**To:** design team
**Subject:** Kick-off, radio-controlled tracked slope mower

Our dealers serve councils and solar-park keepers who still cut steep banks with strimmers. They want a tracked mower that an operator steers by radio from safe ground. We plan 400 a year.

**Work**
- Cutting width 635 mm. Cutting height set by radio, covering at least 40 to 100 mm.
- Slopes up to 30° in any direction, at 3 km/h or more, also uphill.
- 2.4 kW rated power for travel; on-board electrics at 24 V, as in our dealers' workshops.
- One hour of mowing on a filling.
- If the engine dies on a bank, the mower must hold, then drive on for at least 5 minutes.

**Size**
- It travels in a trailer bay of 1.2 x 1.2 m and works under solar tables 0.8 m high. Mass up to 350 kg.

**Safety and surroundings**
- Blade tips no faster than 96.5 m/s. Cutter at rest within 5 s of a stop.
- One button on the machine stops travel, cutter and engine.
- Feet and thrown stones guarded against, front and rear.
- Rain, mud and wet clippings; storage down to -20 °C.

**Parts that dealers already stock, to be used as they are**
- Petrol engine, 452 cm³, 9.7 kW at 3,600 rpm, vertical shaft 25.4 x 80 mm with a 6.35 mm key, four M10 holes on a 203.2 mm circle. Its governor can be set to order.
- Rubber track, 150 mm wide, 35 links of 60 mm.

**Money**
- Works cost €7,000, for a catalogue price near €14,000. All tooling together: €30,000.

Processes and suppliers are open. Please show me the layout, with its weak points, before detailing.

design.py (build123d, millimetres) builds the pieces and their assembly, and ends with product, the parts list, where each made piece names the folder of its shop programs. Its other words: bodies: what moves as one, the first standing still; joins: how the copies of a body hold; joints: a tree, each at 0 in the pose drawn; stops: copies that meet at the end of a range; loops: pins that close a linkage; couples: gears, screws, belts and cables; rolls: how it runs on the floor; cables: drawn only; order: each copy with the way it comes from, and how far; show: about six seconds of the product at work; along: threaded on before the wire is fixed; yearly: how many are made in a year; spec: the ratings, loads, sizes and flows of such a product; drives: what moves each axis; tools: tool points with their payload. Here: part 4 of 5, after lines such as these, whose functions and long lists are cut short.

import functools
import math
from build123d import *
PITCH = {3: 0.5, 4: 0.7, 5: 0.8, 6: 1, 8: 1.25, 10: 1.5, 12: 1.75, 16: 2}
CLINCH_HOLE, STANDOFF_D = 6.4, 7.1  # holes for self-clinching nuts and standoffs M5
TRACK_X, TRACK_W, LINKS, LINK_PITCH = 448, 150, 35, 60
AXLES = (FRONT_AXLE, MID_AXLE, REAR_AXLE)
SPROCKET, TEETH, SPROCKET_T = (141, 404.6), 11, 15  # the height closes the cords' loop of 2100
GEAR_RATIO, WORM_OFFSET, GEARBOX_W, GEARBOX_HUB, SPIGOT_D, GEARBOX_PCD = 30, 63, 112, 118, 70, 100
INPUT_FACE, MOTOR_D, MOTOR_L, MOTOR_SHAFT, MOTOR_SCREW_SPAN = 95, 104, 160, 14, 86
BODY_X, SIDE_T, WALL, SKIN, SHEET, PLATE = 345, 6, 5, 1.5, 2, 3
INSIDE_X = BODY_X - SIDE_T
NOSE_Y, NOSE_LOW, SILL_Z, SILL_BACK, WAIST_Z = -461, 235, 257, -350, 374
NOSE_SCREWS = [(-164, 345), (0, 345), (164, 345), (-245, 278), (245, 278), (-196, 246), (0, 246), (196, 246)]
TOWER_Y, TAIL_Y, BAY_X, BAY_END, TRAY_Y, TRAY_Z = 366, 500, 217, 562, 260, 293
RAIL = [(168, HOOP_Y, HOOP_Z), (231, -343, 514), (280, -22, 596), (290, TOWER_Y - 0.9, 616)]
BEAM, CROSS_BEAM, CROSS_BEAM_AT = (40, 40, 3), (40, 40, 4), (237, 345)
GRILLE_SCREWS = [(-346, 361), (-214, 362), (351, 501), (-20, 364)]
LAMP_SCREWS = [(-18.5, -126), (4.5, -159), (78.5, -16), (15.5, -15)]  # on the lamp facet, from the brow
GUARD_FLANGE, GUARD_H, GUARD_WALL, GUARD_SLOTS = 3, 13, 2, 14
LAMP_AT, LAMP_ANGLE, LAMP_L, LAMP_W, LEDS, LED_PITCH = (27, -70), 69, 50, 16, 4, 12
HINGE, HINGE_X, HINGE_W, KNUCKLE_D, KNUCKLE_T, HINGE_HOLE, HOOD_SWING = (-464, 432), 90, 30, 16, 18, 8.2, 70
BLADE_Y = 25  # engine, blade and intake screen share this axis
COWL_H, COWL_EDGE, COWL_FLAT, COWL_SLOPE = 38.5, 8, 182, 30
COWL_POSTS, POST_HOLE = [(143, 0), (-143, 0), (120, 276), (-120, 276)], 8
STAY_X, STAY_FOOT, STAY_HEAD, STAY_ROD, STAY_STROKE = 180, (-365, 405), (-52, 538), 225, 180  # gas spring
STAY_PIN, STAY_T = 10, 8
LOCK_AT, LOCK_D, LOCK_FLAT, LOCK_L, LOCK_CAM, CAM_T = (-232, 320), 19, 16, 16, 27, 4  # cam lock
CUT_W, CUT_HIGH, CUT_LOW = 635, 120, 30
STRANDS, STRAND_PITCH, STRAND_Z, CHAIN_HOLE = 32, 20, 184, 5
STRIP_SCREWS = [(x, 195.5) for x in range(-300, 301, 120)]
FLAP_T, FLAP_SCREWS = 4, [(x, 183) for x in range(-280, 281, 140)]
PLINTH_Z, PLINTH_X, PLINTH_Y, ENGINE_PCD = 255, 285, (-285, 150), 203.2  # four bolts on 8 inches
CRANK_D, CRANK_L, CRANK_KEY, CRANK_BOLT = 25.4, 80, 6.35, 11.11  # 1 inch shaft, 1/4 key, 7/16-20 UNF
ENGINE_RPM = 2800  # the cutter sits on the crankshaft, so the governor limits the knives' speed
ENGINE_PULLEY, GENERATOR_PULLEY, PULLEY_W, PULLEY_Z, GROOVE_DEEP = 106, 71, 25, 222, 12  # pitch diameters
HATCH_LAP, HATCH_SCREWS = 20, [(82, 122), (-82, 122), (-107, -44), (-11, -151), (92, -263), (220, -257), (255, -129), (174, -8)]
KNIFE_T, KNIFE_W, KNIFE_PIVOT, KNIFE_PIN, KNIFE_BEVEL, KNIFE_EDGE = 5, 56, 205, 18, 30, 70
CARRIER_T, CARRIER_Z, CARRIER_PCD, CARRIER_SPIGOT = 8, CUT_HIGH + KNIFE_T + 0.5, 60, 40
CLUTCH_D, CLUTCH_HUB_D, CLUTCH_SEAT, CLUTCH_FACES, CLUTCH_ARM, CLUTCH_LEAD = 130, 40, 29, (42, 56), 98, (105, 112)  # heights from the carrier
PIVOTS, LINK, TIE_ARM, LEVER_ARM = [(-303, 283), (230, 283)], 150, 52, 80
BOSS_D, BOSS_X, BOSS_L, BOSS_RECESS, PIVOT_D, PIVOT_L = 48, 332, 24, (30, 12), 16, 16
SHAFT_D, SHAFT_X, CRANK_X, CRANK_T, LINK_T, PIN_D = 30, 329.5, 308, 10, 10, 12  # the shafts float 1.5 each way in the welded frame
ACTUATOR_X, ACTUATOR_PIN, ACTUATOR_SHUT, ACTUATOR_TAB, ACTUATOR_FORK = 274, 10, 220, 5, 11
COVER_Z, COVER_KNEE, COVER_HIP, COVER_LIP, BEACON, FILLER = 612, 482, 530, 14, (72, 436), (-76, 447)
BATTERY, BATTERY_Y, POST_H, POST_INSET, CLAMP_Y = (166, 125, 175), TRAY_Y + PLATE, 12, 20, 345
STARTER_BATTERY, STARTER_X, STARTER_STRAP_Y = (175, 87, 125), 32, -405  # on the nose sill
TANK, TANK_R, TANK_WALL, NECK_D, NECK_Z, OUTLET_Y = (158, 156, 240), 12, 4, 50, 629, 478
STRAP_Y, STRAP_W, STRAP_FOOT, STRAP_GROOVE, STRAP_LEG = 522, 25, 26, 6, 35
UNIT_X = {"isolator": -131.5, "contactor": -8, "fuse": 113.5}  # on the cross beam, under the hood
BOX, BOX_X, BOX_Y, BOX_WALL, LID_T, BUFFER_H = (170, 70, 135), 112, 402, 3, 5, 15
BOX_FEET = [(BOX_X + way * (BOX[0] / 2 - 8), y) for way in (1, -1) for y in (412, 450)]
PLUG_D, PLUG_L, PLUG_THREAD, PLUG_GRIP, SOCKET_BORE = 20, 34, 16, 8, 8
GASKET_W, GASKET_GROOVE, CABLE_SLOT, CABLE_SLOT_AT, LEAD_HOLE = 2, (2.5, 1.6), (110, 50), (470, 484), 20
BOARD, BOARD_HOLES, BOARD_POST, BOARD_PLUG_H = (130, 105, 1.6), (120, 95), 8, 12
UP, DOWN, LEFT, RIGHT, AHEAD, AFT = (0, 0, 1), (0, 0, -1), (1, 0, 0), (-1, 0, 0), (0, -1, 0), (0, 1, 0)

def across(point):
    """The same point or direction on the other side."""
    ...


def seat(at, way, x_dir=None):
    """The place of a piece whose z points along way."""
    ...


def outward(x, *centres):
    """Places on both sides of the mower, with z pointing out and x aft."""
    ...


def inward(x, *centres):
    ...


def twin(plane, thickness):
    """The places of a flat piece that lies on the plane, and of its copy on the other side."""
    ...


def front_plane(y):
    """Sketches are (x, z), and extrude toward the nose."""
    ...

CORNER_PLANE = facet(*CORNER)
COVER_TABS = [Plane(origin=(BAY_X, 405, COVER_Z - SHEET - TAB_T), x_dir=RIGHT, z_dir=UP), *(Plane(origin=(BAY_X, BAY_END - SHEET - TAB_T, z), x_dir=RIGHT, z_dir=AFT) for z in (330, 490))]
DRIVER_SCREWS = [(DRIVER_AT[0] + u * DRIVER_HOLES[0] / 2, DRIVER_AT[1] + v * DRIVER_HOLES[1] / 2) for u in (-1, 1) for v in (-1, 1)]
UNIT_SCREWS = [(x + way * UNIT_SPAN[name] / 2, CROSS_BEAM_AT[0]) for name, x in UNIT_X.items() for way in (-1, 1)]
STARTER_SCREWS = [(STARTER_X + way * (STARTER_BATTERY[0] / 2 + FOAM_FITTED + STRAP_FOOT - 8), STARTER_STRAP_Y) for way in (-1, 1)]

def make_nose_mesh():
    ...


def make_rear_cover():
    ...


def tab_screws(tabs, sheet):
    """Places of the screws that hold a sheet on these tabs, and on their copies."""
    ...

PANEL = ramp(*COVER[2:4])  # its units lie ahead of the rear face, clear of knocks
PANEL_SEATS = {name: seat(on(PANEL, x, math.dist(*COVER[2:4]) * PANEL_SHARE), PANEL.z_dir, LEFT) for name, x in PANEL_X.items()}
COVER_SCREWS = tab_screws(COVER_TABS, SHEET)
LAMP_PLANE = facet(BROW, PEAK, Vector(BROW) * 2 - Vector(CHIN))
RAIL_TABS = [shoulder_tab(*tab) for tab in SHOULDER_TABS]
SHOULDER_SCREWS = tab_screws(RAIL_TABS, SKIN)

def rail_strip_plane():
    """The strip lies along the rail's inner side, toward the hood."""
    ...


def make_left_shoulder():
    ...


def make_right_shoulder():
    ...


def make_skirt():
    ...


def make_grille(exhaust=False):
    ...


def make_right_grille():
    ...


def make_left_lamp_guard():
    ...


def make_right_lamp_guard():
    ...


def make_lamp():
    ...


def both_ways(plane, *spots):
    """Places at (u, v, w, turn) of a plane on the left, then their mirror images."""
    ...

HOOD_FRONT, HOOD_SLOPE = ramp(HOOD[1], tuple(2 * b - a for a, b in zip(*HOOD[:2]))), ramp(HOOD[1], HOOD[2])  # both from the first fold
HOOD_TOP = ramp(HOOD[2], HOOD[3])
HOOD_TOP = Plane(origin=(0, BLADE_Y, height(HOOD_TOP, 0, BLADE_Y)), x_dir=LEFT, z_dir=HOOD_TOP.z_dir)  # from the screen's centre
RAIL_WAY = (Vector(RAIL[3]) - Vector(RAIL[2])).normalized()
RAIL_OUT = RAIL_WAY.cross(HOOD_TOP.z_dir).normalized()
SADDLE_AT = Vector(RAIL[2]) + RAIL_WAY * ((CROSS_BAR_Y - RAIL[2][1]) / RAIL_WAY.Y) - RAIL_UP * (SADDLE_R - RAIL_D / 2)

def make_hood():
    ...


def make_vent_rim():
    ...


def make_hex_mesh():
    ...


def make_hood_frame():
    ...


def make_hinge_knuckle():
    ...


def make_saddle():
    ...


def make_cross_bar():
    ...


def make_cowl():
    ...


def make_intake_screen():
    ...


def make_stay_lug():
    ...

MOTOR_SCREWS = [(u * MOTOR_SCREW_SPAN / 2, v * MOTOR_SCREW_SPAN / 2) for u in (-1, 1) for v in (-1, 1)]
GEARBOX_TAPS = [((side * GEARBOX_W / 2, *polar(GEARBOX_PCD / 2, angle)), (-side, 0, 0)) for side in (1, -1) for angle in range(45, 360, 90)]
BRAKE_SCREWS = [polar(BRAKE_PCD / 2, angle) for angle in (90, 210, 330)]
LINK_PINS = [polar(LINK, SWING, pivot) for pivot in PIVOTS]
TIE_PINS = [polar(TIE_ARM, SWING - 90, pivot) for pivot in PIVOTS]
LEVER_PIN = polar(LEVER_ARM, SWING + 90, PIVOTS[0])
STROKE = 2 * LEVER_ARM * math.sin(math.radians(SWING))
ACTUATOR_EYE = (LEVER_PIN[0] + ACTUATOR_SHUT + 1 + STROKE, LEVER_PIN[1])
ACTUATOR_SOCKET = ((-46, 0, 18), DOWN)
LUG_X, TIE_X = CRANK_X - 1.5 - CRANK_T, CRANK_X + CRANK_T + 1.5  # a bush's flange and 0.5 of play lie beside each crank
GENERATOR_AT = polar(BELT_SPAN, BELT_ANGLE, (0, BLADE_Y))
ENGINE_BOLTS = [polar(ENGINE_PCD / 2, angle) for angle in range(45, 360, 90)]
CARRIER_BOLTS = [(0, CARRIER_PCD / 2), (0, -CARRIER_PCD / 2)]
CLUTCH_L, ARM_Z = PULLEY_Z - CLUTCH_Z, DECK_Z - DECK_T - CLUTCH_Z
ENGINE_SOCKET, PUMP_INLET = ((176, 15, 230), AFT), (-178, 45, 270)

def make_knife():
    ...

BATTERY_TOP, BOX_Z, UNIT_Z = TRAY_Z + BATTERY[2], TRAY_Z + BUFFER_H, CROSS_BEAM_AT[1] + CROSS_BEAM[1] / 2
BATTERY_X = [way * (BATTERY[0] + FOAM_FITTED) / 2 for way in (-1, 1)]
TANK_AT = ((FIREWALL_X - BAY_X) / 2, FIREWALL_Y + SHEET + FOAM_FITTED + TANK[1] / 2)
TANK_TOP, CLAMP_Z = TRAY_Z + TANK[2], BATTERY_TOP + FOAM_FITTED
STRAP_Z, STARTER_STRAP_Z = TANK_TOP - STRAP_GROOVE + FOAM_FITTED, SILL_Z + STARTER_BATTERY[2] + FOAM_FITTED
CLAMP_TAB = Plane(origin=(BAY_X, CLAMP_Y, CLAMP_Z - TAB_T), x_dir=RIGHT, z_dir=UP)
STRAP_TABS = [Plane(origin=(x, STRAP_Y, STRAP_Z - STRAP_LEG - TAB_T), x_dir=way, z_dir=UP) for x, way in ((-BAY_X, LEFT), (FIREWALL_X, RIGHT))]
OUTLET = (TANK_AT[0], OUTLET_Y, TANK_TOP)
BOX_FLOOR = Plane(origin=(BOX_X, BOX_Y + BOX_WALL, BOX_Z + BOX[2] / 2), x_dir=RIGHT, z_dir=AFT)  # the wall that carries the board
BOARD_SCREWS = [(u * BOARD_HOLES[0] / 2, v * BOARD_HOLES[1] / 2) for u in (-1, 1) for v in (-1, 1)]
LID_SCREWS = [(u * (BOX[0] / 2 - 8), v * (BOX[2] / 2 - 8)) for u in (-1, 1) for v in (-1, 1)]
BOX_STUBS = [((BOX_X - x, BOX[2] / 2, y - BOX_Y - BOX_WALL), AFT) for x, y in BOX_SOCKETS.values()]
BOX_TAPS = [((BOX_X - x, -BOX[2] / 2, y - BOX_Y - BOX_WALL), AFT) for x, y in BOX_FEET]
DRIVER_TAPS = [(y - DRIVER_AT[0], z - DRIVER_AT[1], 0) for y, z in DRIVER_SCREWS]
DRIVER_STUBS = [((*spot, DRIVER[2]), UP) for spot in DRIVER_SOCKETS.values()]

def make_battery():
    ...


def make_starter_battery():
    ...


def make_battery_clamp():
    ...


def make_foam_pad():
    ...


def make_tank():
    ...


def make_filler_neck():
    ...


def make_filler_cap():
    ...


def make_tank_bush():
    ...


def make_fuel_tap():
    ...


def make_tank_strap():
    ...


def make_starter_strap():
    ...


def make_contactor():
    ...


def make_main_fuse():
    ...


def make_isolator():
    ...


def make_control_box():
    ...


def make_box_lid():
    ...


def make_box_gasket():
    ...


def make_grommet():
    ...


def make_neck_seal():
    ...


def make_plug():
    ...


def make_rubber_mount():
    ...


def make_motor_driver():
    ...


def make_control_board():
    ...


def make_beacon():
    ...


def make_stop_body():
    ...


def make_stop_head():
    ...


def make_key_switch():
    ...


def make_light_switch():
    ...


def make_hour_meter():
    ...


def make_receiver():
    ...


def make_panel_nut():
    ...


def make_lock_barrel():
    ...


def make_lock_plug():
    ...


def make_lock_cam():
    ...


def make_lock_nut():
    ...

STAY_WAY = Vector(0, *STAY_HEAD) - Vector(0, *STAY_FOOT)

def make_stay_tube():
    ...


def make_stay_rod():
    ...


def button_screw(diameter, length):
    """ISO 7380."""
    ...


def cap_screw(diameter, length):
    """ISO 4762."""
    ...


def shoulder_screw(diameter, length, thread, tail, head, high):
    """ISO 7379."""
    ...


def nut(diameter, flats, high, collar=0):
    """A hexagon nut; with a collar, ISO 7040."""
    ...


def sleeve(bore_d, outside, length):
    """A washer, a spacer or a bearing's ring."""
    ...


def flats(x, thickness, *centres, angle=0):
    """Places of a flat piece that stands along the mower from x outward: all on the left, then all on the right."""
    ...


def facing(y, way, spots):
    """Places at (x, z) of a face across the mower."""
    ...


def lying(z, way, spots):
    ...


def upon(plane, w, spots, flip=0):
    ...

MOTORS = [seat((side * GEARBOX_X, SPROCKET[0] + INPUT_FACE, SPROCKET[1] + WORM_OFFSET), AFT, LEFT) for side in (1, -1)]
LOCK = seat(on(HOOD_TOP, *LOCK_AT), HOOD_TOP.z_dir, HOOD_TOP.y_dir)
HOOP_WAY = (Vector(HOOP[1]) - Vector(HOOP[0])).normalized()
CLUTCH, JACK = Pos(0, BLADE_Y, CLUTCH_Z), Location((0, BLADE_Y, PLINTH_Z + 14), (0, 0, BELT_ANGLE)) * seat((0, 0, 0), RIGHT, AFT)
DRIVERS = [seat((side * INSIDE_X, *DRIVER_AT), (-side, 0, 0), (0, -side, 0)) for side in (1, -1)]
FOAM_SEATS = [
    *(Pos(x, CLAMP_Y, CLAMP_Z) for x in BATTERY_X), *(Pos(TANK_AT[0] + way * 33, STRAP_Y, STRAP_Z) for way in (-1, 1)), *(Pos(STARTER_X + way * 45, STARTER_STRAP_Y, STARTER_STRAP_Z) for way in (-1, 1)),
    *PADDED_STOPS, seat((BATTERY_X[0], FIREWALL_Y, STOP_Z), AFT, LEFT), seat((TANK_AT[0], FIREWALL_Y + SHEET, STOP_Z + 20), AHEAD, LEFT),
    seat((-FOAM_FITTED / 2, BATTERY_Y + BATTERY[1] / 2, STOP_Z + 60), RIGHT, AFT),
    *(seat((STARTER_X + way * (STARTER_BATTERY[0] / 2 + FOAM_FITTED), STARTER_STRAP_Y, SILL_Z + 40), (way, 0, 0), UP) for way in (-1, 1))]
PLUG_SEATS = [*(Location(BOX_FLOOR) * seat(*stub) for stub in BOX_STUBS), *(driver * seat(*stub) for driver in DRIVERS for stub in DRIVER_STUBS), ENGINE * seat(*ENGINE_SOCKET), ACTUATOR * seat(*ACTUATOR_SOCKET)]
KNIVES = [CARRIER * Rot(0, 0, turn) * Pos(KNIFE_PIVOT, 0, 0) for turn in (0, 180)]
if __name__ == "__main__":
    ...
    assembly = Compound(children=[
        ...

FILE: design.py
        *[place * Pos(0, 0, CUT_HIGH - CARRIER_Z) * make_knife() for place in KNIVES],  # Knife
        *[place * Pos(0, 0, CUT_HIGH - CARRIER_Z) * Rot(180, 0, 0) * shoulder_screw(KNIFE_PIN, CARRIER_Z - CUT_HIGH, 12, 26, 30, 4) for place in KNIVES],  # Knife bolt
        *[place * Pos(0, 0, CARRIER_T) * nut(12, 18, 10.8, 3.6) for place in KNIVES],  # Knife nut

        Location(front_plane(NOSE_Y)) * make_nose_mesh(),  # Nose mesh-1
        *[place * button_screw(5, 8) for place in facing(NOSE_Y - SKIN, AHEAD, NOSE_SCREWS)],  # Nose screw
        flats(INSIDE_X - SKIN, SKIN)[0] * make_grille(),  # Side grille-1
        flats(INSIDE_X - SKIN, SKIN)[1] * make_right_grille(),  # Right grille-1
        *[place * button_screw(6, 16) for place in outward(BODY_X, *GRILLE_SCREWS)],  # Grille screw
        *[place * nut(6, 10, 5.2, 1.8) for place in inward(INSIDE_X - SKIN, *GRILLE_SCREWS)],  # Grille nut
        Pos() * make_left_shoulder(),  # Left shoulder-1
        Pos() * make_right_shoulder(),  # Right shoulder-1
        *[place * make_skirt() for place in flats(BODY_X - SKIN, SKIN)],  # Skirt
        *[place * button_screw(6, 10) for place in SHOULDER_SCREWS],  # Shoulder panel screw
        *[place * make_lamp() for place in both_ways(LAMP_PLANE, (*LAMP_AT, 0, LAMP_ANGLE))],  # Lamp
        both_ways(LAMP_PLANE, (0, 0, 0, 0))[0] * make_left_lamp_guard(),  # Left lamp guard-1
        both_ways(LAMP_PLANE, (0, 0, 0, 0))[1] * make_right_lamp_guard(),  # Right lamp guard-1
        *[place * button_screw(5, 12) for place in both_ways(LAMP_PLANE, *((*spot, GUARD_FLANGE, 0) for spot in LAMP_SCREWS))],  # Guard screw
        *[place * Rot(180, 0, 0) * nut(5, 8, 4.7, 1.5) for place in both_ways(LAMP_PLANE, *((*spot, -SKIN, 0) for spot in LAMP_SCREWS))],  # Guard nut

        Pos() * make_hood(),  # Hood-1
        Pos() * make_vent_rim(),  # Vent rim-1
        Pos() * make_hex_mesh(),  # Vent mesh-1
        Pos() * make_hood_frame(),  # Hood frame-1
        *[place * make_hinge_knuckle() for place in flats(HINGE_X - KNUCKLE_T / 2, KNUCKLE_T, HINGE)],  # Hinge knuckle
        *[seat((x - HINGE_W / 2, *HINGE), RIGHT) * shoulder_screw(8, HINGE_W, 6, 11, 13, 5.5) for x in (HINGE_X, -HINGE_X)],  # Hinge pin
        *[seat((x + HINGE_W / 2, *HINGE), LEFT) * nut(6, 10, 5.2, 1.8) for x in (HINGE_X, -HINGE_X)],  # Hinge nut
        *[place * make_saddle() for place in twin(Plane(origin=SADDLE_AT, x_dir=RAIL_OUT, z_dir=-RAIL_WAY), 0)],  # Saddle
        Pos() * make_cross_bar(),  # Cross bar-1
        Pos() * make_stay_lug(),  # Stay lug-1
        seat((STAY_X, *STAY_HEAD), STAY_WAY, LEFT) * make_stay_tube(),  # Gas spring tube-1
        seat((STAY_X, *STAY_FOOT), STAY_WAY, LEFT) * make_stay_rod(),  # Gas spring rod-1
        *[seat((STAY_X - 6, *eye), RIGHT) * shoulder_screw(STAY_PIN, 12, 8, STAY_T, 16, 7) for eye in (STAY_FOOT, STAY_HEAD)],  # Stay pin
        Location(HOOD_TOP) * make_cowl(),  # Cowl-1
        Location(HOOD_TOP.offset(COWL_H)) * make_intake_screen(),  # Intake screen-1
        *[place * sleeve(5, STANDOFF_D, COWL_H + SKIN) for place in upon(HOOD_TOP, COWL_H + SKIN, COWL_POSTS, 180)],  # Cowl standoff
        *[place * button_screw(5, 12) for place in upon(HOOD_TOP, -SKIN, COWL_POSTS, 180)],  # Cowl screw
        LOCK * make_lock_barrel(),  # Lock barrel-1
        LOCK * make_lock_plug(),  # Lock plug-1
        LOCK * Pos(0, 0, -LOCK_L - CAM_T - 0.2) * make_lock_cam(),  # Lock cam-1
        LOCK * Pos(0, 0, -LOCK_L - CAM_T - 0.2) * Rot(180, 0, 0) * button_screw(4, 8),  # Cam screw-1
        LOCK * Pos(0, 0, -SKIN - 3) * make_lock_nut(),  # Lock nut-1

        *[Pos(x, BATTERY_Y, TRAY_Z) * make_battery() for x in BATTERY_X],  # Battery
        Location((STARTER_X, SILL_BACK, SILL_Z), (0, 0, 180)) * make_starter_battery(),  # Starter battery-1
        Location((STARTER_X, STARTER_STRAP_Y, SILL_Z), (0, 0, 90)) * make_starter_strap(),  # Starter strap-1
        Pos() * make_battery_clamp(),  # Battery clamp-1
        *[place * make_foam_pad() for place in FOAM_SEATS],  # Foam pad
        *[place * button_screw(6, 10) for place in tab_screws([CLAMP_TAB], PLATE) + tab_screws(STRAP_TABS, SKIN)[:2]],  # Clamp screw
        *[place * button_screw(5, 8) for place in lying(UNIT_Z + SKIN, UP, UNIT_SCREWS) + lying(SILL_Z + SKIN, UP, STARTER_SCREWS)],  # Foot screw
        Pos() * make_tank(),  # Fuel tank-1
        Location((TANK_AT[0], STRAP_Y, STRAP_Z - STRAP_LEG), (0, 0, 90)) * make_tank_strap(),  # Tank strap-1
        Pos(*FILLER, TANK_TOP) * make_filler_neck(),  # Filler neck-1
        Pos(*FILLER, COVER_Z) * make_neck_seal(),  # Neck seal-1
        Pos(*FILLER, NECK_Z) * make_filler_cap(),  # Filler cap-1
        Pos(OUTLET) * make_tank_bush(),  # Tank bush-1
        seat(OUTLET, UP, RIGHT) * make_fuel_tap(),  # Fuel tap-1
        Pos(UNIT_X["isolator"], CROSS_BEAM_AT[0], UNIT_Z) * make_isolator(),  # Isolator-1
        Pos(UNIT_X["contactor"], CROSS_BEAM_AT[0], UNIT_Z) * make_contactor(),  # Contactor-1
        Pos(UNIT_X["fuse"], CROSS_BEAM_AT[0], UNIT_Z) * make_main_fuse(),  # Main fuse-1
        *[place * make_rubber_mount() for place in lying(BOX_Z, DOWN, BOX_FEET)],  # Rubber mount
        Location(BOX_FLOOR) * make_control_box(),  # Control box-1
        *[place * cap_screw(6, 10) for place in lying(TRAY_Z - PLATE, DOWN, BOX_FEET)],  # Box screw
        Location(BOX_FLOOR.offset(BOARD_POST)) * make_control_board(),  # Control board-1
        *[place * cap_screw(3, 8) for place in upon(BOX_FLOOR, BOARD_POST + BOARD[2], BOARD_SCREWS)],  # Board screw
        *[place * make_motor_driver() for place in DRIVERS],  # Motor driver
        *[place * button_screw(6, 16) for place in outward(BODY_X, *DRIVER_SCREWS)],  # Driver screw
        *[place * make_plug() for place in PLUG_SEATS],  # Plug
        Location(BOX_FLOOR.offset(BOX[1] - BOX_WALL + GASKET_GROOVE[1] - GASKET_W)) * make_box_gasket(),  # Box gasket-1
        Location(BOX_FLOOR.offset(BOX[1] - BOX_WALL)) * make_box_lid(),  # Box lid-1
        *[place * cap_screw(4, 16) for place in upon(BOX_FLOOR, BOX[1] - BOX_WALL + LID_T, LID_SCREWS)],  # Lid screw
        *[place * make_grommet() for place in flats(BAY_X, PLATE, CABLE_SLOT_AT)],  # Cable grommet
        Pos() * make_rear_cover(),  # Rear cover-1
        *[place * button_screw(6, 10) for place in COVER_SCREWS],  # Cover screw
        Pos(*BEACON, COVER_Z) * make_beacon(),  # Beacon-1
        PANEL_SEATS["stop"] * make_stop_body(),  # Stop button body-1
        PANEL_SEATS["stop"] * make_stop_head(),  # Stop button head-1
        PANEL_SEATS["key"] * make_key_switch(),  # Key switch-1
        PANEL_SEATS["light"] * make_light_switch(),  # Light switch-1
        PANEL_SEATS["meter"] * make_hour_meter(),  # Hour meter-1
        PANEL_SEATS["radio"] * make_receiver(),  # Receiver-1
        *[place * Pos(0, 0, -SHEET - 4) * make_panel_nut() for place in (Pos(*BEACON, COVER_Z), *PANEL_SEATS.values())],  # Panel nut
    ])

# ---------------------------------------------------------------- what the pieces are

BLACK, GREY, ORANGE, ZINC = "#141416 paint", "#343538 paint", "#ff5a1e paint", "zinc steel"
PLATE_STEEL, MILD, THIN = "structural steel S355", "mild steel S235", "steel DC01"
MADE = {
    (PLATE_STEEL, BLACK): ["Side wall", "Nose frame", "Rear beam", "Tower plate", "Front outrigger", "Rear outrigger", "Inner bar", "Front end plate", "Rear end plate", "Tension pad",
                           "Stay foot", "Pivot boss", "Outer bar", "Upright", "Bearing housing", "Sprocket", "Sprocket hub", "Lift shaft", "Lift crank", "Lift lever", "Tie rod",
                           "Deck lug", "Blade carrier", "Nose sill", "Actuator bracket", "Cross beam", "Front gusset", "Rear gusset"],
    (PLATE_STEEL, GREY): ["Hood frame", "Hinge knuckle"],
    (MILD, ZINC): ["Tension fork"],
    (MILD, BLACK): ["Deck", "Belt hatch", "Engine plinth", "Side socket", "Battery tray", "Battery stop", "Bulkhead", "Tail plate", "Flap strip", "Battery clamp", "Long rib", "Short rib"],
    (MILD, GREY): ["Vent rim", "Stay lug"],
    (MILD, ORANGE): ["Bumper hoop", "Left rail", "Right rail", "Hinge lug", "Panel tab", "Cross bar", "Hoop cap", "Rail cap", "Rail strip"],
    ("stainless steel 304", "stainless steel"): ["Exhaust pipe"],
    (THIN, BLACK): ["Corner plate", "Left tower cap", "Right tower cap", "Chain strip", "Nose mesh", "Vent mesh", "Firewall", "Tower floor", "Tank strap", "Starter strap", "Rear cover"],
    (THIN, GREY): ["Left shoulder", "Right shoulder", "Skirt", "Hood"],
    (THIN, ORANGE): ["Side grille", "Right grille", "Saddle", "Intake screen"],
    ("cast iron", BLACK): ["Idler", "Roller"],
    ("steel C45", ZINC): ["Axle", "Drive shaft", "Engine pulley", "Generator pulley"],
    ("free-cutting steel 11SMnPb30", ZINC): ["Wheel spacer", "Fork spacer"],
    ("wear steel 450 HB", "blackened steel"): ["Knife"],
    ("rubber NR", "black rubber"): ["Rear flap"],
    ("PA12", "#2a2a2c plastic"): ["Left lamp guard", "Right lamp guard"],
    ("ASA", "#dcdde0 plastic"): ["Cowl"],
    ("HDPE", "#e6e4da plastic"): ["Fuel tank"],
    ("FR4", "green"): ["Control board"],
}
STANDARD = {  # a screw without a lock nut is set with medium thread locker
    "ISO7380 M4x8": ["Cam screw"], "ISO7380 M5x8": ["Foot screw", "Nose screw"], "ISO7380 M5x10": ["Hatch screw"], "ISO7380 M5x12": ["Guard screw", "Cowl screw"],
    "ISO7380 M6x10": ["Shoulder panel screw", "Cover screw", "Clamp screw"], "ISO7380 M6x16": ["Grille screw", "Strip screw", "Driver screw"], "ISO7380 M6x20": ["Flap screw"], "ISO7380 M10x30": ["Bar screw"],
    "ISO4762 M3x8": ["Board screw"], "ISO4762 M4x16": ["Lid screw"], "ISO4762 M4x45": ["Brake screw"], "ISO4762 M6x10": ["Box screw"], "ISO4762 M6x20": ["Motor screw"],
    "ISO4017 M6x20": ["Pulley bolt"], "ISO4017 M10x20": ["Gearbox bolt"], "ISO4017 M10x25": ["Engine bolt"], "ISO4017 M12x60": ["Tension screw"], "ISO4017 M12x65": ["Jack screw"],
    "ISO7040 M5": ["Guard nut"], "ISO7040 M6": ["Grille nut", "Hinge nut", "Deck nut"], "ISO7040 M8": ["Actuator nut"], "ISO7040 M12": ["Knife nut"], "ISO7040 M16": ["Axle nut"],
    "ISO4035 M12": ["Jam nut"], "ISO7089 M10": ["Bar washer"], "ISO7089 M16": ["Axle washer"], "CLINCH M5": ["Clinch nut"], "STANDOFF M5x40": ["Cowl standoff"],
}


def thread(male, diameter, at, way, length, pitch=None):
    return {"male": male, "d": diameter, "pitch": pitch or PITCH[diameter], "from": list(at), "to": list(Vector(*at) + Vector(*way) * length)}


def bought(name, material, finish, grams, *threads):
    return {"bought": name, "material": material, "finish": finish, "grams": grams, **({"threads": list(threads)} if threads else {})}


def bought_pin(diameter, length, size, tail, grams):
    return bought(f"shoulder screw {diameter} x {length}, M{size} x {tail}, 12.9, zinc flake", "steel, class 12.9", ZINC, grams, thread(True, size, (0, 0, -length), DOWN, tail))


def bought_panel_unit(name, finish, grams):
    return bought(name, "PC", finish, grams, thread(True, 22, (0, 0, 0), DOWN, 14, 1))


def sockets(*stubs):
    return [thread(True, PLUG_THREAD, at, way, PLUG_GRIP, 1) for at, way in stubs]


UNF_PITCH, CAP_PITCH = 1.27, 3
GEARBOX, MOTOR = "worm gearbox size 63, 30:1, hollow shaft 25, sealed for life", "brushless motor 24 V 1200 W, 4.4 N m at 2600 rpm, Hall sensors, rear shaft, IP65"
BRAKE, ACTUATOR_NAME = "enclosed spring-applied brake 6 N m, 24 V 20 W, for a 14 mm shaft, IP65", "linear actuator 24 V 3000 N, stroke 50, 5 mm/s, self-locking, push only (splined nut), limit switches and potentiometer, IP66"
ENGINE_NAME, GENERATOR_NAME = f"petrol engine 452 cm3 9.7 kW, governor set and sealed at {ENGINE_RPM} rpm without load, vertical shaft 25.4 x 80, electric start, fuel pump, throttle servo, start and ignition relays, silencer with spark arrester", "generator 28 V 1500 W with rectifier and regulator"
STAY_NAME, LOCK_NAME = "gas spring 8/18, 455 between its eyes, stroke 180, 200 N", "quarter-turn lock 19 x 16 with a detent and key, IP65"
STOP_NAME = "emergency stop button 22 mm, 2 NC, twist to release, 24 V 10 A, IP65"
CLUTCH_NAME = "electromagnetic blade clutch 80 N m with a spring-applied brake of 10 N m, 24 V 45 W, bore 25.4"
WHEEL_BEARING_NAME, DRIVE_BEARING_NAME = "ball bearing 6204-2RS, 20 x 47 x 14", "self-aligning ball bearing 2205-2RS, 25 x 52 x 18"
FLANGE_BOLT = bought("hex flange bolt M8 x 20, class 8.8, zinc plated, DIN 6921, with a thread-locking patch", "steel, class 8.8", ZINC, 15, thread(True, 8, (0, 0, 0), DOWN, 20))
BOUGHT = {
    "Track": bought("rubber track 150 x 60 x 35, endless belt with steel cords and cores", "rubber", "#3a3a3d rubber", 15000),
    "Wheel bearing outer": bought(WHEEL_BEARING_NAME, "bearing steel 100Cr6", "steel", 72), "Wheel bearing inner": bought(WHEEL_BEARING_NAME, "bearing steel 100Cr6", "steel", 34),
    "Drive bearing outer": bought(DRIVE_BEARING_NAME, "bearing steel 100Cr6", "steel", 100), "Drive bearing inner": bought(DRIVE_BEARING_NAME, "bearing steel 100Cr6", "steel", 60),
    "Circlip": bought("bore circlip DIN 472 47 x 1.75, groove 49.5 x 1.85", "spring steel", "blackened steel", 7),
    "Drive key": bought("parallel key DIN 6885 A 8 x 7 x 40", "steel C45", "steel", 17),
    "Shaft washer": bought("large washer M8, 30 x 3, black zinc steel", "steel", "blackened steel", 15),
    "Upright washer": bought("heavy washer M8, 21 x 4, DIN 7349, black zinc steel", "steel", "blackened steel", 9),
    "Pulley washer": bought("shaft end washer M6, 25 x 4, zinc steel", "steel", ZINC, 14),
    "Upright bolt": FLANGE_BOLT, "Shaft bolt": FLANGE_BOLT, "Carrier bolt": FLANGE_BOLT,
    "Gearbox housing": bought(GEARBOX, "aluminium", "#8c9196 paint", 4000, *(thread(False, 10, at, way, 20) for at, way in GEARBOX_TAPS),
                              *(thread(False, 6, (x, INPUT_FACE, WORM_OFFSET + z), AHEAD, 12) for x, z in MOTOR_SCREWS)),
    "Worm wheel": bought(GEARBOX, "phosphor bronze", "bronze", 1500),
    "Worm": bought(GEARBOX, "steel", "steel", 700),
    "Motor stator": bought(MOTOR, "aluminium", "black paint", 3600, *(thread(False, 4, (*spot, MOTOR_L), DOWN, 12) for spot in BRAKE_SCREWS)),
    "Motor rotor": bought(MOTOR, "steel", "steel", 1400),
    "Brake body": bought(BRAKE, "steel", ZINC, 820),
    "Brake disc": bought(BRAKE, "steel", "steel", 80),
    "Pivot bush": bought("flanged plain bush 16 x 18 x 12, flange 24, bore C11 when pressed in, plastic", "acetal (POM)", "dark grey plastic", 1.3),
    "Link bush": bought("flanged plain bush 12 x 14 x 9, flange 20, bore C11 when pressed in, plastic", "acetal (POM)", "dark grey plastic", 0.8),
    "Pivot screw": {**bought_pin(PIVOT_D, PIVOT_L, 12, 18, 75), "finish": "blackened steel"},
    "Link screw": bought_pin(PIN_D, 12, 10, 10, 33),
    "Actuator pin": bought_pin(ACTUATOR_PIN, 30, 8, 13, 33),
    "Hinge pin": bought_pin(8, HINGE_W, 6, 11, 19),
    "Stay pin": bought_pin(STAY_PIN, 12, 8, STAY_T, 20),
    "Knife bolt": bought("mower blade bolt, shoulder 18 x 5.5, M12 x 26, low head 30, 10.9", "steel, class 10.9", ZINC, 55, thread(True, 12, (0, 0, CUT_HIGH - CARRIER_Z), DOWN, 26)),
    "Blade bolt": bought("hexagon flange bolt 7/16-20 UNF x 38, grade 8", "steel, grade 8", ZINC, 48, thread(True, CRANK_BOLT, (0, 0, 0), DOWN, 38, UNF_PITCH)),
    "Generator bolt": bought("carriage bolt M10 x 35, DIN 603, class 8.8, zinc plated", "steel, class 8.8", ZINC, 32, thread(True, 10, (0, 0, -9), DOWN, 26)),
    "Generator nut": bought("serrated flange nut M10, DIN 6923, class 8, zinc plated", "steel, class 8", ZINC, 12, thread(False, 10, (0, 0, 0), UP, 10)),
    "Clutch hub": bought(CLUTCH_NAME, "steel", "steel", 1300),
    "Clutch field": bought(CLUTCH_NAME, "steel", ZINC, 1300, thread(False, 5, (-CLUTCH_ARM, 0, ARM_Z), UP, 7)),
    "Clutch output": bought(CLUTCH_NAME, "steel", ZINC, 1400, *(thread(False, 8, (*spot, 0), UP, 16) for spot in CARRIER_BOLTS)),
    "Exhaust clamp": bought("exhaust sleeve clamp 30 x 50 with two bolts, stainless", "stainless steel 304", "stainless steel", 95),
    "Actuator case": bought(ACTUATOR_NAME, "aluminium", "aluminium", 1700, *sockets(ACTUATOR_SOCKET)),
    "Actuator rod": bought(ACTUATOR_NAME, "stainless steel 304", "stainless steel", 400),
    "Chain": bought("welded link chain 2.5 x 24 x 13, 4 links, the top one open, zinc-plated", "steel", ZINC, 10),
    "Engine block": bought(ENGINE_NAME, "aluminium", "aluminium", 26000, *(thread(False, 10, (*spot, 0), UP, 25) for spot in ENGINE_BOLTS)),
    "Engine shroud": bought(ENGINE_NAME, "PP", "black plastic", 2500, *sockets(ENGINE_SOCKET)),
    "Silencer": bought(ENGINE_NAME, "steel", "#55565a paint", 2500),
    "Crankshaft": bought(ENGINE_NAME, "steel", "steel", 1250, thread(False, CRANK_BOLT, (0, 0, -CRANK_L), UP, 28, UNF_PITCH)),
    "Generator stator": bought(GENERATOR_NAME, "aluminium", "aluminium", 4200),
    "Generator rotor": bought(GENERATOR_NAME, "steel", "steel", 2100, thread(False, 6, (0, 0, PULLEY_Z + 1 - PLINTH_Z), UP, 18)),
    "Belt": bought("cogged V-belt AX, 13 x 8, inside length 800", "rubber", "black rubber", 90),
    "Lamp": bought("LED lamp 24 V 3 W, oval 54 x 20, IP67", "PC", "#f2f2ee plastic", 45),
    "Gas spring tube": bought(STAY_NAME, "steel", "black paint", 230),
    "Gas spring rod": bought(STAY_NAME, "steel", "chrome", 120),
    "Lock barrel": bought(LOCK_NAME, "zinc", "black paint", 20, thread(True, LOCK_D, (0, 0, 0), DOWN, LOCK_L, 1)),
    "Lock plug": bought(LOCK_NAME, "zinc", "black paint", 18, thread(False, 4, (0, 0, -LOCK_L - CAM_T - 0.1), UP, 10)),
    "Lock cam": bought("straight cam 27 x 4 with a 7 mm square, for a cam lock", "steel", ZINC, 17),
    "Lock nut": bought("thin nut M19 x 1 for a cam lock", "steel", ZINC, 4, thread(False, LOCK_D, (0, 0, 0), UP, 3, 1)),
    "Battery": bought("sealed lead-acid battery 12 V 26 Ah, 166 x 125 x 175", "ABS", "black plastic", 8200),
    "Starter battery": bought("sealed lead-acid starter battery 12 V 14 Ah, 175 x 87 x 125", "PP", "black plastic", 4600),
    "Filler neck": bought("spin-weld filler neck for polyethylene tanks, thread 50 x 3", "HDPE", "#e6e4da plastic", 45, thread(True, NECK_D, (0, 0, NECK_Z - TANK_TOP), DOWN, 18, CAP_PITCH)),
    "Filler cap": bought("fuel cap 50 x 3, vented, with its NBR seal", "PA6", "#f2d21a plastic", 45, thread(False, NECK_D, (0, 0, 0), DOWN, 14, CAP_PITCH)),
    "Tank bush": bought("fuel tank bush for a 14 mm hole", "rubber NBR", "black rubber", 2),
    "Fuel tap": bought("fuel tap with a dip tube 8 x 233 and strainer, barbed stem 9, hose tail 8", "PA6", "black plastic", 35),
    "Neck seal": bought("filler neck grommet for a 58 mm hole, bore 49", "rubber NBR", "black rubber", 6),
    "Foam pad": bought("self-adhesive foam pad 60 x 25 x 6", "foam", "black foam", 2),
    "Contactor": bought("sealed contactor 24 V 200 A with terminal boots, coil 24 V 6 W, IP67", "PA6", "black plastic", 450),
    "Main fuse": bought("box of three bolt-down fuses 32 V on one feed stud, with terminal boots: 150 A, 70 A and 15 A", "PA6", "black plastic", 190),
    "Isolator": bought("battery isolator switch 24 V 250 A with terminal boots and a removable key, IP65", "PA6", "black plastic", 160),
    "Rubber mount": bought("rubber buffer mount 20 x 15 M6, stud 12 mm and tapped hole", "rubber", "black rubber", 17, thread(True, 6, (0, 0, 0), DOWN, 12), thread(False, 6, (0, 0, BUFFER_H), DOWN, 8)),
    "Control box": bought("die-cast enclosure 170 x 135 x 70, machined to order, with six wired, keyed sockets M16, IP66", "aluminium", "#9a9da1 paint", 720, *sockets(*BOX_STUBS),
                          *(thread(False, 3, (*spot, BOARD_POST), DOWN, BOARD_POST) for spot in BOARD_SCREWS), *(thread(False, 4, (*spot, BOX[1] - BOX_WALL), DOWN, 14) for spot in LID_SCREWS),
                          *(thread(False, 6, at, way, 14) for at, way in BOX_TAPS)),
    "Box lid": bought("enclosure lid 174 x 139, grooved for a gasket, IP66", "aluminium", "#9a9da1 paint", 310),
    "Plug": bought("keyed circular plug M16, 16 A on its power pins, IP67", "PA6", "black plastic", 20, thread(False, PLUG_THREAD, (0, 0, 0), UP, PLUG_GRIP, 1)),
    "Box gasket": bought("enclosure gasket, endless square cord 2 x 2", "rubber EPDM", "black rubber", 4),
    "Cable grommet": bought("oval grommet for a 110 x 50 slot in 3 mm sheet", "rubber EPDM", "black rubber", 4),
    "Lead grommet": bought("grommet for a 20 mm hole in 5 mm sheet", "rubber EPDM", "black rubber", 2),
    "Motor driver": bought("potted brushless motor driver 24 V, 60 A, 100 A peak, cooled through its base, with terminal boots, IP67", "aluminium", "black anodised", 560, *sockets(*DRIVER_STUBS),
                           *(thread(False, 6, at, UP, 13) for at in DRIVER_TAPS)),
    "Beacon": bought_panel_unit("LED beacon 24 V 4 W, amber, 22 mm stud, IP67", "#ff8a1e plastic", 130),
    "Stop button body": bought_panel_unit(STOP_NAME, "yellow plastic", 50),
    "Stop button head": bought(STOP_NAME, "PC", "red plastic", 12),
    "Key switch": bought_panel_unit("key switch 22 mm, 24 V 16 A, IP65", "black plastic", 65),
    "Light switch": bought_panel_unit("latching push switch 22 mm, 24 V 5 A, IP67", "stainless steel", 35),
    "Hour meter": bought_panel_unit("hour meter and battery gauge 24 V, 22 mm stud, potted, IP67", "black plastic", 45),
    "Receiver": bought_panel_unit("radio receiver 2.4 GHz with aerial, 5 V, 22 mm stud, IP67", "black plastic", 60),
    "Panel nut": bought("panel nut M22 x 1", "PA6", "black plastic", 2, thread(False, 22, (0, 0, 0), UP, 4, 1)),
}
PIECES = {name: {"folder": name.lower().replace(" ", "_"), "material": material, "finish": finish} for (material, finish), names in MADE.items() for name in names}
PIECES |= {name: {"bought": size, "finish": ZINC} for size, names in STANDARD.items() for name in names} | BOUGHT

# ---------------------------------------------------------------- what moves, and what is joined


def each(name, *numbers):
    return [f"{name}-{number}" for number in numbers]


def run(name, first, last, step=1):
    return each(name, *range(first, last + 1, step))


def ones(*names):
    return [f"{name}-1" for name in names]


def joined(how, copies, *others):
    return [[copy, other, how] for copy in copies for other in others]


def hinge(name, parent, body, at, axis=LEFT, **more):
    return {"name": name, "type": "hinge", "on": parent, "moves": body, "at": list(at), "axis": list(axis), **more}


def pin(first, second, at):
    return {"between": [first, second], "at": list(at), "axis": list(LEFT)}


HATCH_NUTS, HATCH_BOLTS = run("Clinch nut", 1, len(HATCH_SCREWS)), run("Hatch screw", 1, len(HATCH_SCREWS) + 1)
STRIP_NUTS, FLAP_NUTS = run("Deck nut", 1, len(STRIP_SCREWS)), run("Deck nut", len(STRIP_SCREWS) + 1, len(STRIP_SCREWS + FLAP_SCREWS))
BODIES = {
    "frame": each("Side wall", 1, 2),
    "deck": [*ones("Deck", "Engine plinth", "Long rib", "Short rib", "Lead grommet", "Belt hatch", "Exhaust pipe", "Exhaust clamp", "Chain strip", "Rear flap", "Flap strip", "Engine block", "Engine shroud",
                   "Silencer", "Generator stator", "Jack screw", "Belt", "Clutch field"), "Tension pad-3", "Jam nut-3", "Plug-11", *run("Deck lug", 1, 4), *run("Link bush", 5, 8),
             *run("Chain", 1, STRANDS), *run("Strip screw", 1, len(STRIP_SCREWS)), *run("Flap screw", 1, len(FLAP_SCREWS)), *run("Engine bolt", 1, 4), *each("Generator bolt", 1, 2),
             *each("Generator nut", 1, 2), *HATCH_BOLTS, *HATCH_NUTS, *STRIP_NUTS, *FLAP_NUTS],
    "blade": [*ones("Crankshaft", "Engine pulley", "Clutch hub", "Clutch output", "Blade carrier", "Blade bolt"), *each("Carrier bolt", 1, 2), *each("Knife bolt", 1, 2), *each("Knife nut", 1, 2)],
    "generator": ones("Generator rotor", "Generator pulley", "Pulley washer", "Pulley bolt"),
    "actuator case": [*ones("Actuator case", "Actuator pin", "Actuator nut"), "Plug-12"],
    "actuator rod": ["Actuator rod-1", "Actuator pin-2", "Actuator nut-2"],
    "hood": [*ones("Hood", "Hood frame", "Vent rim", "Vent mesh", "Cross bar", "Stay lug", "Cowl", "Intake screen", "Lock barrel", "Lock nut"), *each("Hinge knuckle", 1, 2), *each("Saddle", 1, 2),
             *run("Cowl standoff", 1, 4), *run("Cowl screw", 1, 4), "Stay pin-2"],
    "lock": ones("Lock plug", "Lock cam", "Cam screw"), "stay tube": ["Gas spring tube-1"], "stay rod": ["Gas spring rod-1"], "stop button": ["Stop button head-1"],
}
JOINTS = [
    hinge("front link", "frame", "front link", (0, *PIVOTS[0])),
    hinge("rear link", "frame", "rear link", (0, *PIVOTS[1])),
    hinge("deck", "front link", "deck", (0, *LINK_PINS[0])),
    hinge("actuator eye", "frame", "actuator case", (ACTUATOR_X, *ACTUATOR_EYE)),
    {"name": "lift", "type": "slide", "on": "actuator case", "moves": "actuator rod", "at": [ACTUATOR_X, *LEVER_PIN], "axis": list(AHEAD), "range": [-STROKE, 0]},
    hinge("blade", "deck", "blade", (0, BLADE_Y, PLINTH_Z), DOWN),
    hinge("generator", "deck", "generator", (*GENERATOR_AT, PLINTH_Z), DOWN),
    hinge("hood", "frame", "hood", (0, *HINGE), range=[0, HOOD_SWING], after={"lock": 90}, holds_by=["Gas spring tube-1", "Gas spring rod-1"]),
    hinge("lock", "hood", "lock", LOCK.position, HOOD_TOP.z_dir, range=[0, 90], holds_by=["Lock barrel-1", "Lock plug-1"]),
    hinge("stay foot", "frame", "stay rod", (STAY_X, *STAY_FOOT)),
    {"name": "stay", "type": "slide", "on": "stay rod", "moves": "stay tube", "at": [STAY_X, *STAY_HEAD], "axis": list(STAY_WAY.normalized())},
    {"name": "stop", "type": "slide", "on": "frame", "moves": "stop button", "at": list(PANEL_SEATS["stop"].position), "axis": list(-PANEL.z_dir), "range": [0, 5], "holds_by": ["Stop button body-1", "Stop button head-1"]},
]
LOOPS = [pin("deck", "rear link", (0, *LINK_PINS[1])), pin("actuator rod", "front link", (ACTUATOR_X, *LEVER_PIN)), pin("stay tube", "hood", (STAY_X, *STAY_HEAD))]
COUPLES = [{"follows": "generator", "drive": "blade", "between": ["Generator pulley-1", "Engine pulley-1"], "belt": "Belt-1"}]
DRIVES = [
    {"joint": "lift", "by": ["Actuator case-1", "Actuator rod-1"], "rated": 3000, "peak": 3600, "speed": 5, "brake": True},
    {"joint": "blade", "by": ["Engine block-1", "Crankshaft-1"], "rated": 26, "peak": 30, "speed": ENGINE_RPM * 6, "brake": True},  # the clutch's brake stops the cutter in 2.5 s
]
JOINS = [  # steel is MIG welded, the filler neck spin welded; clinch parts and plain bushes are drawn as they sit after pressing
    *joined("weld", each("Side wall", 1, 2), "Nose sill-1", "Rear beam-1", "Cross beam-1"), *joined("weld", ones("Nose sill", "Bumper hoop"), "Nose frame-1"),
    *joined("weld", [*ones("Bumper hoop", "Stay foot"), *each("Battery stop", 6, 8)], "Nose sill-1"), *joined("weld", [*ones("Left rail", "Right rail"), *run("Hinge lug", 1, 4), *each("Hoop cap", 1, 2)], "Bumper hoop-1"),
    *joined("weld", [*ones("Rear beam", "Firewall"), *run("Battery stop", 1, 5), "Battery stop-7", *each("Bulkhead", 1, 2)], "Battery tray-1"), ["Actuator bracket-1", "Side wall-1", "weld"],
    *joined("weld", ["Firewall-1", "Panel tab-17"], "Bulkhead-2"), ["Panel tab-18", "Firewall-1", "weld"], ["Lift lever-1", "Lift shaft-1", "weld"],
    *joined("weld", [*ones("Engine plinth", "Long rib", "Short rib"), *run("Deck lug", 1, 4)], "Deck-1"), *joined("weld", [*ones("Long rib", "Short rib"), "Tension pad-3"], "Engine plinth-1"),
    *joined("clamp", ones("Exhaust pipe", "Silencer"), "Exhaust clamp-1"),
    *joined("weld", [*ones("Vent rim", "Hood frame"), *each("Saddle", 1, 2)], "Hood-1"), ["Vent mesh-1", "Vent rim-1", "weld"], *joined("weld", each("Saddle", 1, 2), "Cross bar-1"),
    *joined("weld", ["Stay lug-1", *each("Hinge knuckle", 1, 2)], "Hood frame-1"),
    *joined("linked", run("Chain", 1, STRANDS), "Chain strip-1"), *joined("press", run("Cowl standoff", 1, 4), "Intake screen-1"), *joined("press", HATCH_NUTS, "Deck-1"),
    *joined("glue", each("Foam pad", 1, 2), "Battery clamp-1"), *joined("glue", each("Foam pad", 3, 4), "Tank strap-1"), *joined("glue", each("Foam pad", 5, 6, 16, 17), "Starter strap-1"),
    *([f"Foam pad-{k + 6}", f"Battery stop-{k}", "glue"] for k in range(1, 7)), *joined("glue", each("Foam pad", 13, 14), "Firewall-1"), ["Foam pad-15", "Battery-1", "glue"],
    *joined("press", ones("Fuel tap", "Fuel tank"), "Tank bush-1"), ["Filler neck-1", "Fuel tank-1", "weld"],
]
for k, end in enumerate(("front", "rear"), 1):
    BODIES[f"{end} link"] = [f"Lift shaft-{k}", *each("Lift crank", k, k + 2), *each("Pivot screw", k, k + 2), *each("Link bush", k, k + 2), *each("Link screw", k + 4, k + 6)] + ["Lift lever-1"] * (k == 1)
    JOINS += joined("weld", each("Lift crank", k, k + 2), f"Lift shaft-{k}")
for k in range(1, 5):
    JOINS += [[f"Pivot bush-{k}", f"Pivot boss-{k}", "press"], [f"Link bush-{k}", f"Lift crank-{k}", "press"], [f"Link bush-{k + 4}", f"Deck lug-{k}", "press"]]

SIDES = [(1, "left", 1), (2, "right", -1)]  # the number of its copies, its name, and the sign of x
WHEEL_ROLES = ("front idler", "roller", "rear idler")
WHEELS = {1: ["Idler-1", "Roller-1", "Idler-2"], 2: ["Idler-3", "Roller-2", "Idler-4"]}
for n, side, sign in SIDES:
    wall, rail, cap, shoulder = f"Side wall-{n}", f"{side.title()} rail-1", f"{side.title()} tower cap-1", f"{side.title()} shoulder-1"
    tubes = [f"Front outrigger-{n}", f"Rear outrigger-{n}"]
    BODIES[f"{side} sprocket"] = [f"{name}-{n}" for name in ("Sprocket", "Sprocket hub", "Drive shaft", "Worm wheel", "Drive bearing inner")] + [
        copy for name in ("Drive key", "Shaft washer", "Shaft bolt") for copy in each(name, n, n + 2)]
    BODIES[f"{side} rotor"] = [f"Motor rotor-{n}", f"Worm-{n}", f"Brake disc-{n}"]
    BODIES[f"{side} tie"] = [f"Tie rod-{n}", *each("Link screw", 2 * n - 1, 2 * n)]
    BODIES[f"knife {n}"] = [f"Knife-{n}"]
    JOINTS += [hinge(f"{side} track", "frame", f"{side} sprocket", (sign * TRACK_X, *SPROCKET)), hinge(f"{side} motor", "frame", f"{side} rotor", MOTORS[n - 1].position, AFT),
               hinge(f"{side} tie", "front link", f"{side} tie", (sign * TIE_X, *TIE_PINS[0])), hinge(f"knife {n}", "blade", f"knife {n}", KNIVES[n - 1].position, UP)]
    LOOPS.append(pin(f"{side} tie", "rear link", (sign * TIE_X, *TIE_PINS[1])))
    COUPLES.append({"follows": f"{side} motor", "drive": f"{side} track", "ratio": GEAR_RATIO, "between": [f"Worm-{n}", f"Worm wheel-{n}"], "unit": True})
    DRIVES.append({"joint": f"{side} track", "by": [f"Motor stator-{n}", f"Motor rotor-{n}"], "rated": 99, "peak": 165, "speed": 518, "brake": True})  # the worm passes 75%; a 30 degree bank asks 96
    for k, (role, centre, casting) in enumerate(zip(WHEEL_ROLES, AXLES, WHEELS[n]), 3 * n - 2):
        BODIES[f"{side} {role}"] = [casting, *each("Wheel bearing outer", k, k + 6), f"Circlip-{k}"]
        JOINTS.append(hinge(f"{side} {role}", "frame", f"{side} {role}", (sign * TRACK_X, *centre)))
        COUPLES.append({"follows": f"{side} {role}", "drive": f"{side} track", "between": [casting, f"Sprocket-{n}"], "belt": f"Track-{n}"})
        JOINS += joined("press", each("Wheel bearing outer", k, k + 6), casting) + [[f"Circlip-{k}", casting, "snap"]]
    JOINS += joined("weld", [f"Corner plate-{n}", f"Tower plate-{n}", f"Tail plate-{n}", f"Tower floor-{n}", cap, *tubes, f"Front gusset-{n}", *each("Rear gusset", n, n + 2), *each("Side socket", 2 * n - 1, 2 * n), *each("Pivot boss", 2 * n - 1, 2 * n)], wall)
    JOINS += joined("weld", [f"Tower plate-{n}", f"Tail plate-{n}", f"Tower floor-{n}", cap, *run("Panel tab", 8 + n, 16, 2)], f"Bulkhead-{n}")
    JOINS += joined("weld", [f"Tower plate-{n}", f"Rail strip-{n}", *run("Panel tab", n, 8, 2)], rail)
    JOINS += joined("weld", [f"Inner bar-{n}", f"Front end plate-{n}", f"Tension pad-{n}", f"Front gusset-{n}"], tubes[0])
    JOINS += joined("weld", [f"Inner bar-{n}", f"Rear end plate-{n}", *each("Rear gusset", n, n + 2)], tubes[1])
    JOINS += [[f"Sprocket-{n}", f"Sprocket hub-{n}", "weld"], [f"Bearing housing-{n}", f"Upright-{n}", "weld"], [f"Drive bearing outer-{n}", f"Bearing housing-{n}", "press"],
              [f"Skirt-{n}", shoulder, "weld"], [f"Rail cap-{n}", rail, "weld"]]

# ---------------------------------------------------------------- order of assembly


def put(copies, way=None, travel=60):
    step = {"put": [copies] if isinstance(copies, str) else copies}
    return step | {"from": list(Vector(*way).normalized()), "travel": travel} if way else step


def put_by(copies, *path):
    return put(copies) | {"path": [list(move) for move in path]}


def laid(copies, how="wound"):
    return put(copies) | {"in_place": how}  # tracks and belt are endless: they are levered on slack and then tensioned


def group(name, *steps):
    return {"group": name, "steps": list(steps)}


def side_way(way, sign):
    return Vector(*way) if sign > 0 else across(way)


def chassis_steps(n, side, sign):
    out, pair = (sign, 0, 0), (2 * n - 1, 2 * n)
    return [
        group(f"{side} rail", put(f"{side.title()} rail-1"), put(f"Rail cap-{n}", side_way(RAIL_WAY, sign), 20), put(f"Rail strip-{n}", side_way(rail_strip_plane().x_dir, sign), 20)),
        put(f"@{side} rail", side_way(Vector(RAIL[1]) - Vector(RAIL[0]), sign), 400), put(f"Corner plate-{n}", side_way(CORNER_PLANE.z_dir, sign), 150),
        put(f"Bulkhead-{n}", AFT, 320), put(f"Tower floor-{n}", UP, 130), put(f"Tower plate-{n}", UP, 130), put(f"Tail plate-{n}", AFT), put(f"{side.title()} tower cap-1", UP, 100),
        *(put(f"Panel tab-{n + 2 * k}", side_way(tab.x_dir, sign), 20) for k, tab in enumerate([*RAIL_TABS, *COVER_TABS, CLAMP_TAB])),
        group(f"{side} track frame", put(f"Inner bar-{n}"), put([f"Front outrigger-{n}", f"Rear outrigger-{n}"], out, 100), put([f"Front end plate-{n}", f"Rear end plate-{n}"], out), put(f"Tension pad-{n}", AHEAD)),
        put(f"@{side} track frame", out), put([f"Front gusset-{n}", *each("Rear gusset", n, n + 2)], UP, 400), put([*each("Side socket", *pair), *each("Pivot boss", *pair)], out),
    ]


def wheel_steps(n, sign):
    out, back, steps = (sign, 0, 0), (-sign, 0, 0), []
    for place, casting in enumerate(WHEELS[n]):
        k, first = 3 * n - 2 + place, 2 * n + 4 + place
        spacers = each("Wheel spacer", first, first + 4) if place else each("Fork spacer", n, n + 2)
        steps += [group(f"axle {k}", put(casting), put([f"Wheel bearing outer-{k}", f"Wheel bearing inner-{k}"], out), put(f"Wheel spacer-{k}", out),
                        put([f"Wheel bearing outer-{k + 6}", f"Wheel bearing inner-{k + 6}"], out), put(f"Circlip-{k}", out), put(spacers[0], back), put(spacers[1], out),
                        *([] if place else [put(f"Tension fork-{n}", AFT, 200)]), put(f"Axle-{k}", out, 140)),
                  put(f"@axle {k}", out, 150)]
    return steps + [put(run("Axle washer", 3 * n - 2, 3 * n), back, 26), put(run("Axle nut", 3 * n - 2, 3 * n), back, 24)]

def drive_steps(n, side, sign):
    out, back, pair = (sign, 0, 0), (-sign, 0, 0), (2 * n - 1, 2 * n)
    return [
        put_by(f"Motor driver-{n}", (0, -40, 0), (0, 0, -400)), put(run("Driver screw", 4 * n - 3, 4 * n), out),
        put("Side grille-1" if sign > 0 else "Right grille-1", UP, 330), put(run("Grille screw", 4 * n - 3, 4 * n), out),
        put_by(run("Grille nut", 4 * n - 3, 4 * n - 1), (-30 * sign, 0, 0), (0, 30, 0), (0, 0, -600)), put_by(f"Grille nut-{4 * n}", (-30 * sign, 0, 0), (0, 0, 400)),
        group(f"{side} gearmotor", put([f"Gearbox housing-{n}", f"Worm wheel-{n}", f"Worm-{n}"]), put([f"Motor stator-{n}", f"Motor rotor-{n}"], AFT), put(run("Motor screw", 4 * n - 3, 4 * n), AFT, 180),
              put([f"Brake body-{n}", f"Brake disc-{n}"], AFT), put(run("Brake screw", 3 * n - 2, 3 * n), AFT)),
        put_by(f"@{side} gearmotor", (-7 * sign, 0, 0), (0, 0, 22), (0, -75, 0), (0, 0, 22), (0, -125, 0), (-200 * sign, 0, 0), (0, 0, 400)), put(run("Gearbox bolt", 4 * n - 3, 4 * n), out),
        put_by(each("Plug", 2 * n + 5, 2 * n + 6), (-15 * sign, 0, 0), (0, -20, 0), (0, 0, -400)),
        group(f"{side} shaft", put(f"Drive shaft-{n}"), put(each("Drive key", n, n + 2), AFT, 20)), put(f"@{side} shaft", out, 270), put(f"Shaft washer-{n}", back), put(f"Shaft bolt-{n}", back),
        group(f"{side} sprocket", put(f"Sprocket hub-{n}"), put(f"Sprocket-{n}", out)), put(f"@{side} sprocket", out, 100),
        group(f"{side} tensioner", put(f"Tension screw-{n}"), put(f"Jam nut-{n}", AFT, 50)), put(f"@{side} tensioner", AHEAD),
        *wheel_steps(n, sign), laid(f"Track-{n}"),
        group(f"{side} upright", put(f"Upright-{n}"), put(f"Bearing housing-{n}", out), put([f"Drive bearing outer-{n}", f"Drive bearing inner-{n}"], back)), put(f"@{side} upright", out, 80),
        put(f"Shaft washer-{n + 2}", out), put(f"Shaft bolt-{n + 2}", out), put(each("Upright washer", *pair), out), put(each("Upright bolt", *pair), out),
        put(f"Outer bar-{n}", out), put(run("Bar washer", 4 * n - 3, 4 * n), out), put(run("Bar screw", 4 * n - 3, 4 * n), out),
        put(run("Axle washer", 3 * n + 4, 3 * n + 6), out), put(run("Axle nut", 3 * n + 4, 3 * n + 6), out), put(each("Pivot bush", *pair), back, 20),
    ]


def shoulder_steps(n, side, sign):
    out, normal, name = (sign, 0, 0), side_way(LAMP_PLANE.z_dir, sign), side.title()
    return [
        group(f"{side} shoulder", put(f"{name} shoulder-1"), put(f"Skirt-{n}", out), put(f"Lamp-{n}", normal), put(f"{name} lamp guard-1", normal), put(run("Guard screw", 4 * n - 3, 4 * n), normal),
              put(run("Guard nut", 4 * n - 3, 4 * n), -normal, 15)),
        put(f"@{side} shoulder", (sign, -0.3, 1), 300),
        *(put(f"Shoulder panel screw-{4 * n - 3 + k}", side_way(tab.z_dir, sign), 20) for k, tab in enumerate(RAIL_TABS)),
        *(put(f"Cover screw-{3 * n - 2 + k}", tab.z_dir, 20) for k, tab in enumerate(COVER_TABS)),
    ]


def pad_steps(*numbers):
    return [put(f"Foam pad-{k}", -Plane(FOAM_SEATS[k - 1]).z_dir, 20) for k in numbers]


def both_sides(steps):
    return [step for side in SIDES for step in steps(*side)]


TOP, SLOPE, JACK_WAY = HOOD_TOP.z_dir, HOOD_SLOPE.z_dir, Plane(JACK).z_dir
ORDER = [
    put("Side wall-1"), put(ones("Nose sill", "Rear beam", "Cross beam"), RIGHT), put("Side wall-2", RIGHT), put("Nose frame-1", AHEAD),
    group("hoop", put("Bumper hoop-1"), put("Hoop cap-1", -HOOP_WAY, 30), put("Hoop cap-2", -across(HOOP_WAY), 30)), put("@hoop", UP, 150), put("Battery tray-1", UP, 400),
    put([*run("Hinge lug", 1, 4), *ones("Stay foot", "Actuator bracket", "Firewall"), *run("Battery stop", 1, 5), "Battery stop-7"], UP, 100), put(each("Battery stop", 6, 8), AFT, 30),
    *both_sides(chassis_steps), put("Panel tab-17", LEFT, 20), put("Panel tab-18", RIGHT, 20), *both_sides(drive_steps),
    group("controls", put("Control box-1"), put("Control board-1", AFT, 100), put(run("Board screw", 1, 4), AFT, 100), put("Box gasket-1", AFT), put("Box lid-1", AFT), put(run("Lid screw", 1, 4), AFT),
          put(run("Rubber mount", 1, 4), DOWN, 20)),
    put_by("@controls", (0, 30, 0), (0, 0, 400)), put(run("Box screw", 1, 4), DOWN),
    *(group(f"link {k}", put(f"Lift shaft-{k}"), *[put("Lift lever-1", LEFT, 100)] * (k == 1), put(f"Lift crank-{k}", LEFT), put(f"Lift crank-{k + 2}", RIGHT), put(f"Link bush-{k}", LEFT), put(f"Link bush-{k + 2}", RIGHT))
      for k in (1, 2)),
    put(["@link 1"], DOWN, 400), put(["@link 2"], DOWN, 400), put(each("Pivot screw", 1, 2), LEFT, 36), put(each("Pivot screw", 3, 4), RIGHT, 36),
    put(each("Tie rod", 1, 2), DOWN, 250), put(each("Link screw", 1, 2), RIGHT), put(each("Link screw", 3, 4), LEFT),
    group("deck", put("Deck-1"), put([*HATCH_NUTS, *ones("Long rib", "Short rib"), *run("Deck lug", 1, 4)], UP), put("Engine plinth-1", UP, 160), put(["Tension pad-3", "Lead grommet-1"], UP),
          put(each("Link bush", 5, 6), LEFT), put(each("Link bush", 7, 8), RIGHT),
          group("curtain", put("Chain strip-1"), laid(run("Chain", 1, STRANDS), "opened")), put("@curtain", AHEAD), put(run("Strip screw", 1, len(STRIP_SCREWS)), AHEAD), put(STRIP_NUTS, AFT, 20),
          put("Rear flap-1", AFT), put("Flap strip-1", AFT), put(run("Flap screw", 1, len(FLAP_SCREWS)), AFT), put(FLAP_NUTS, AHEAD, 20)),
    put("@deck", DOWN, 360), put(each("Link screw", 5, 6), RIGHT, 200), put(each("Link screw", 7, 8), LEFT, 200),
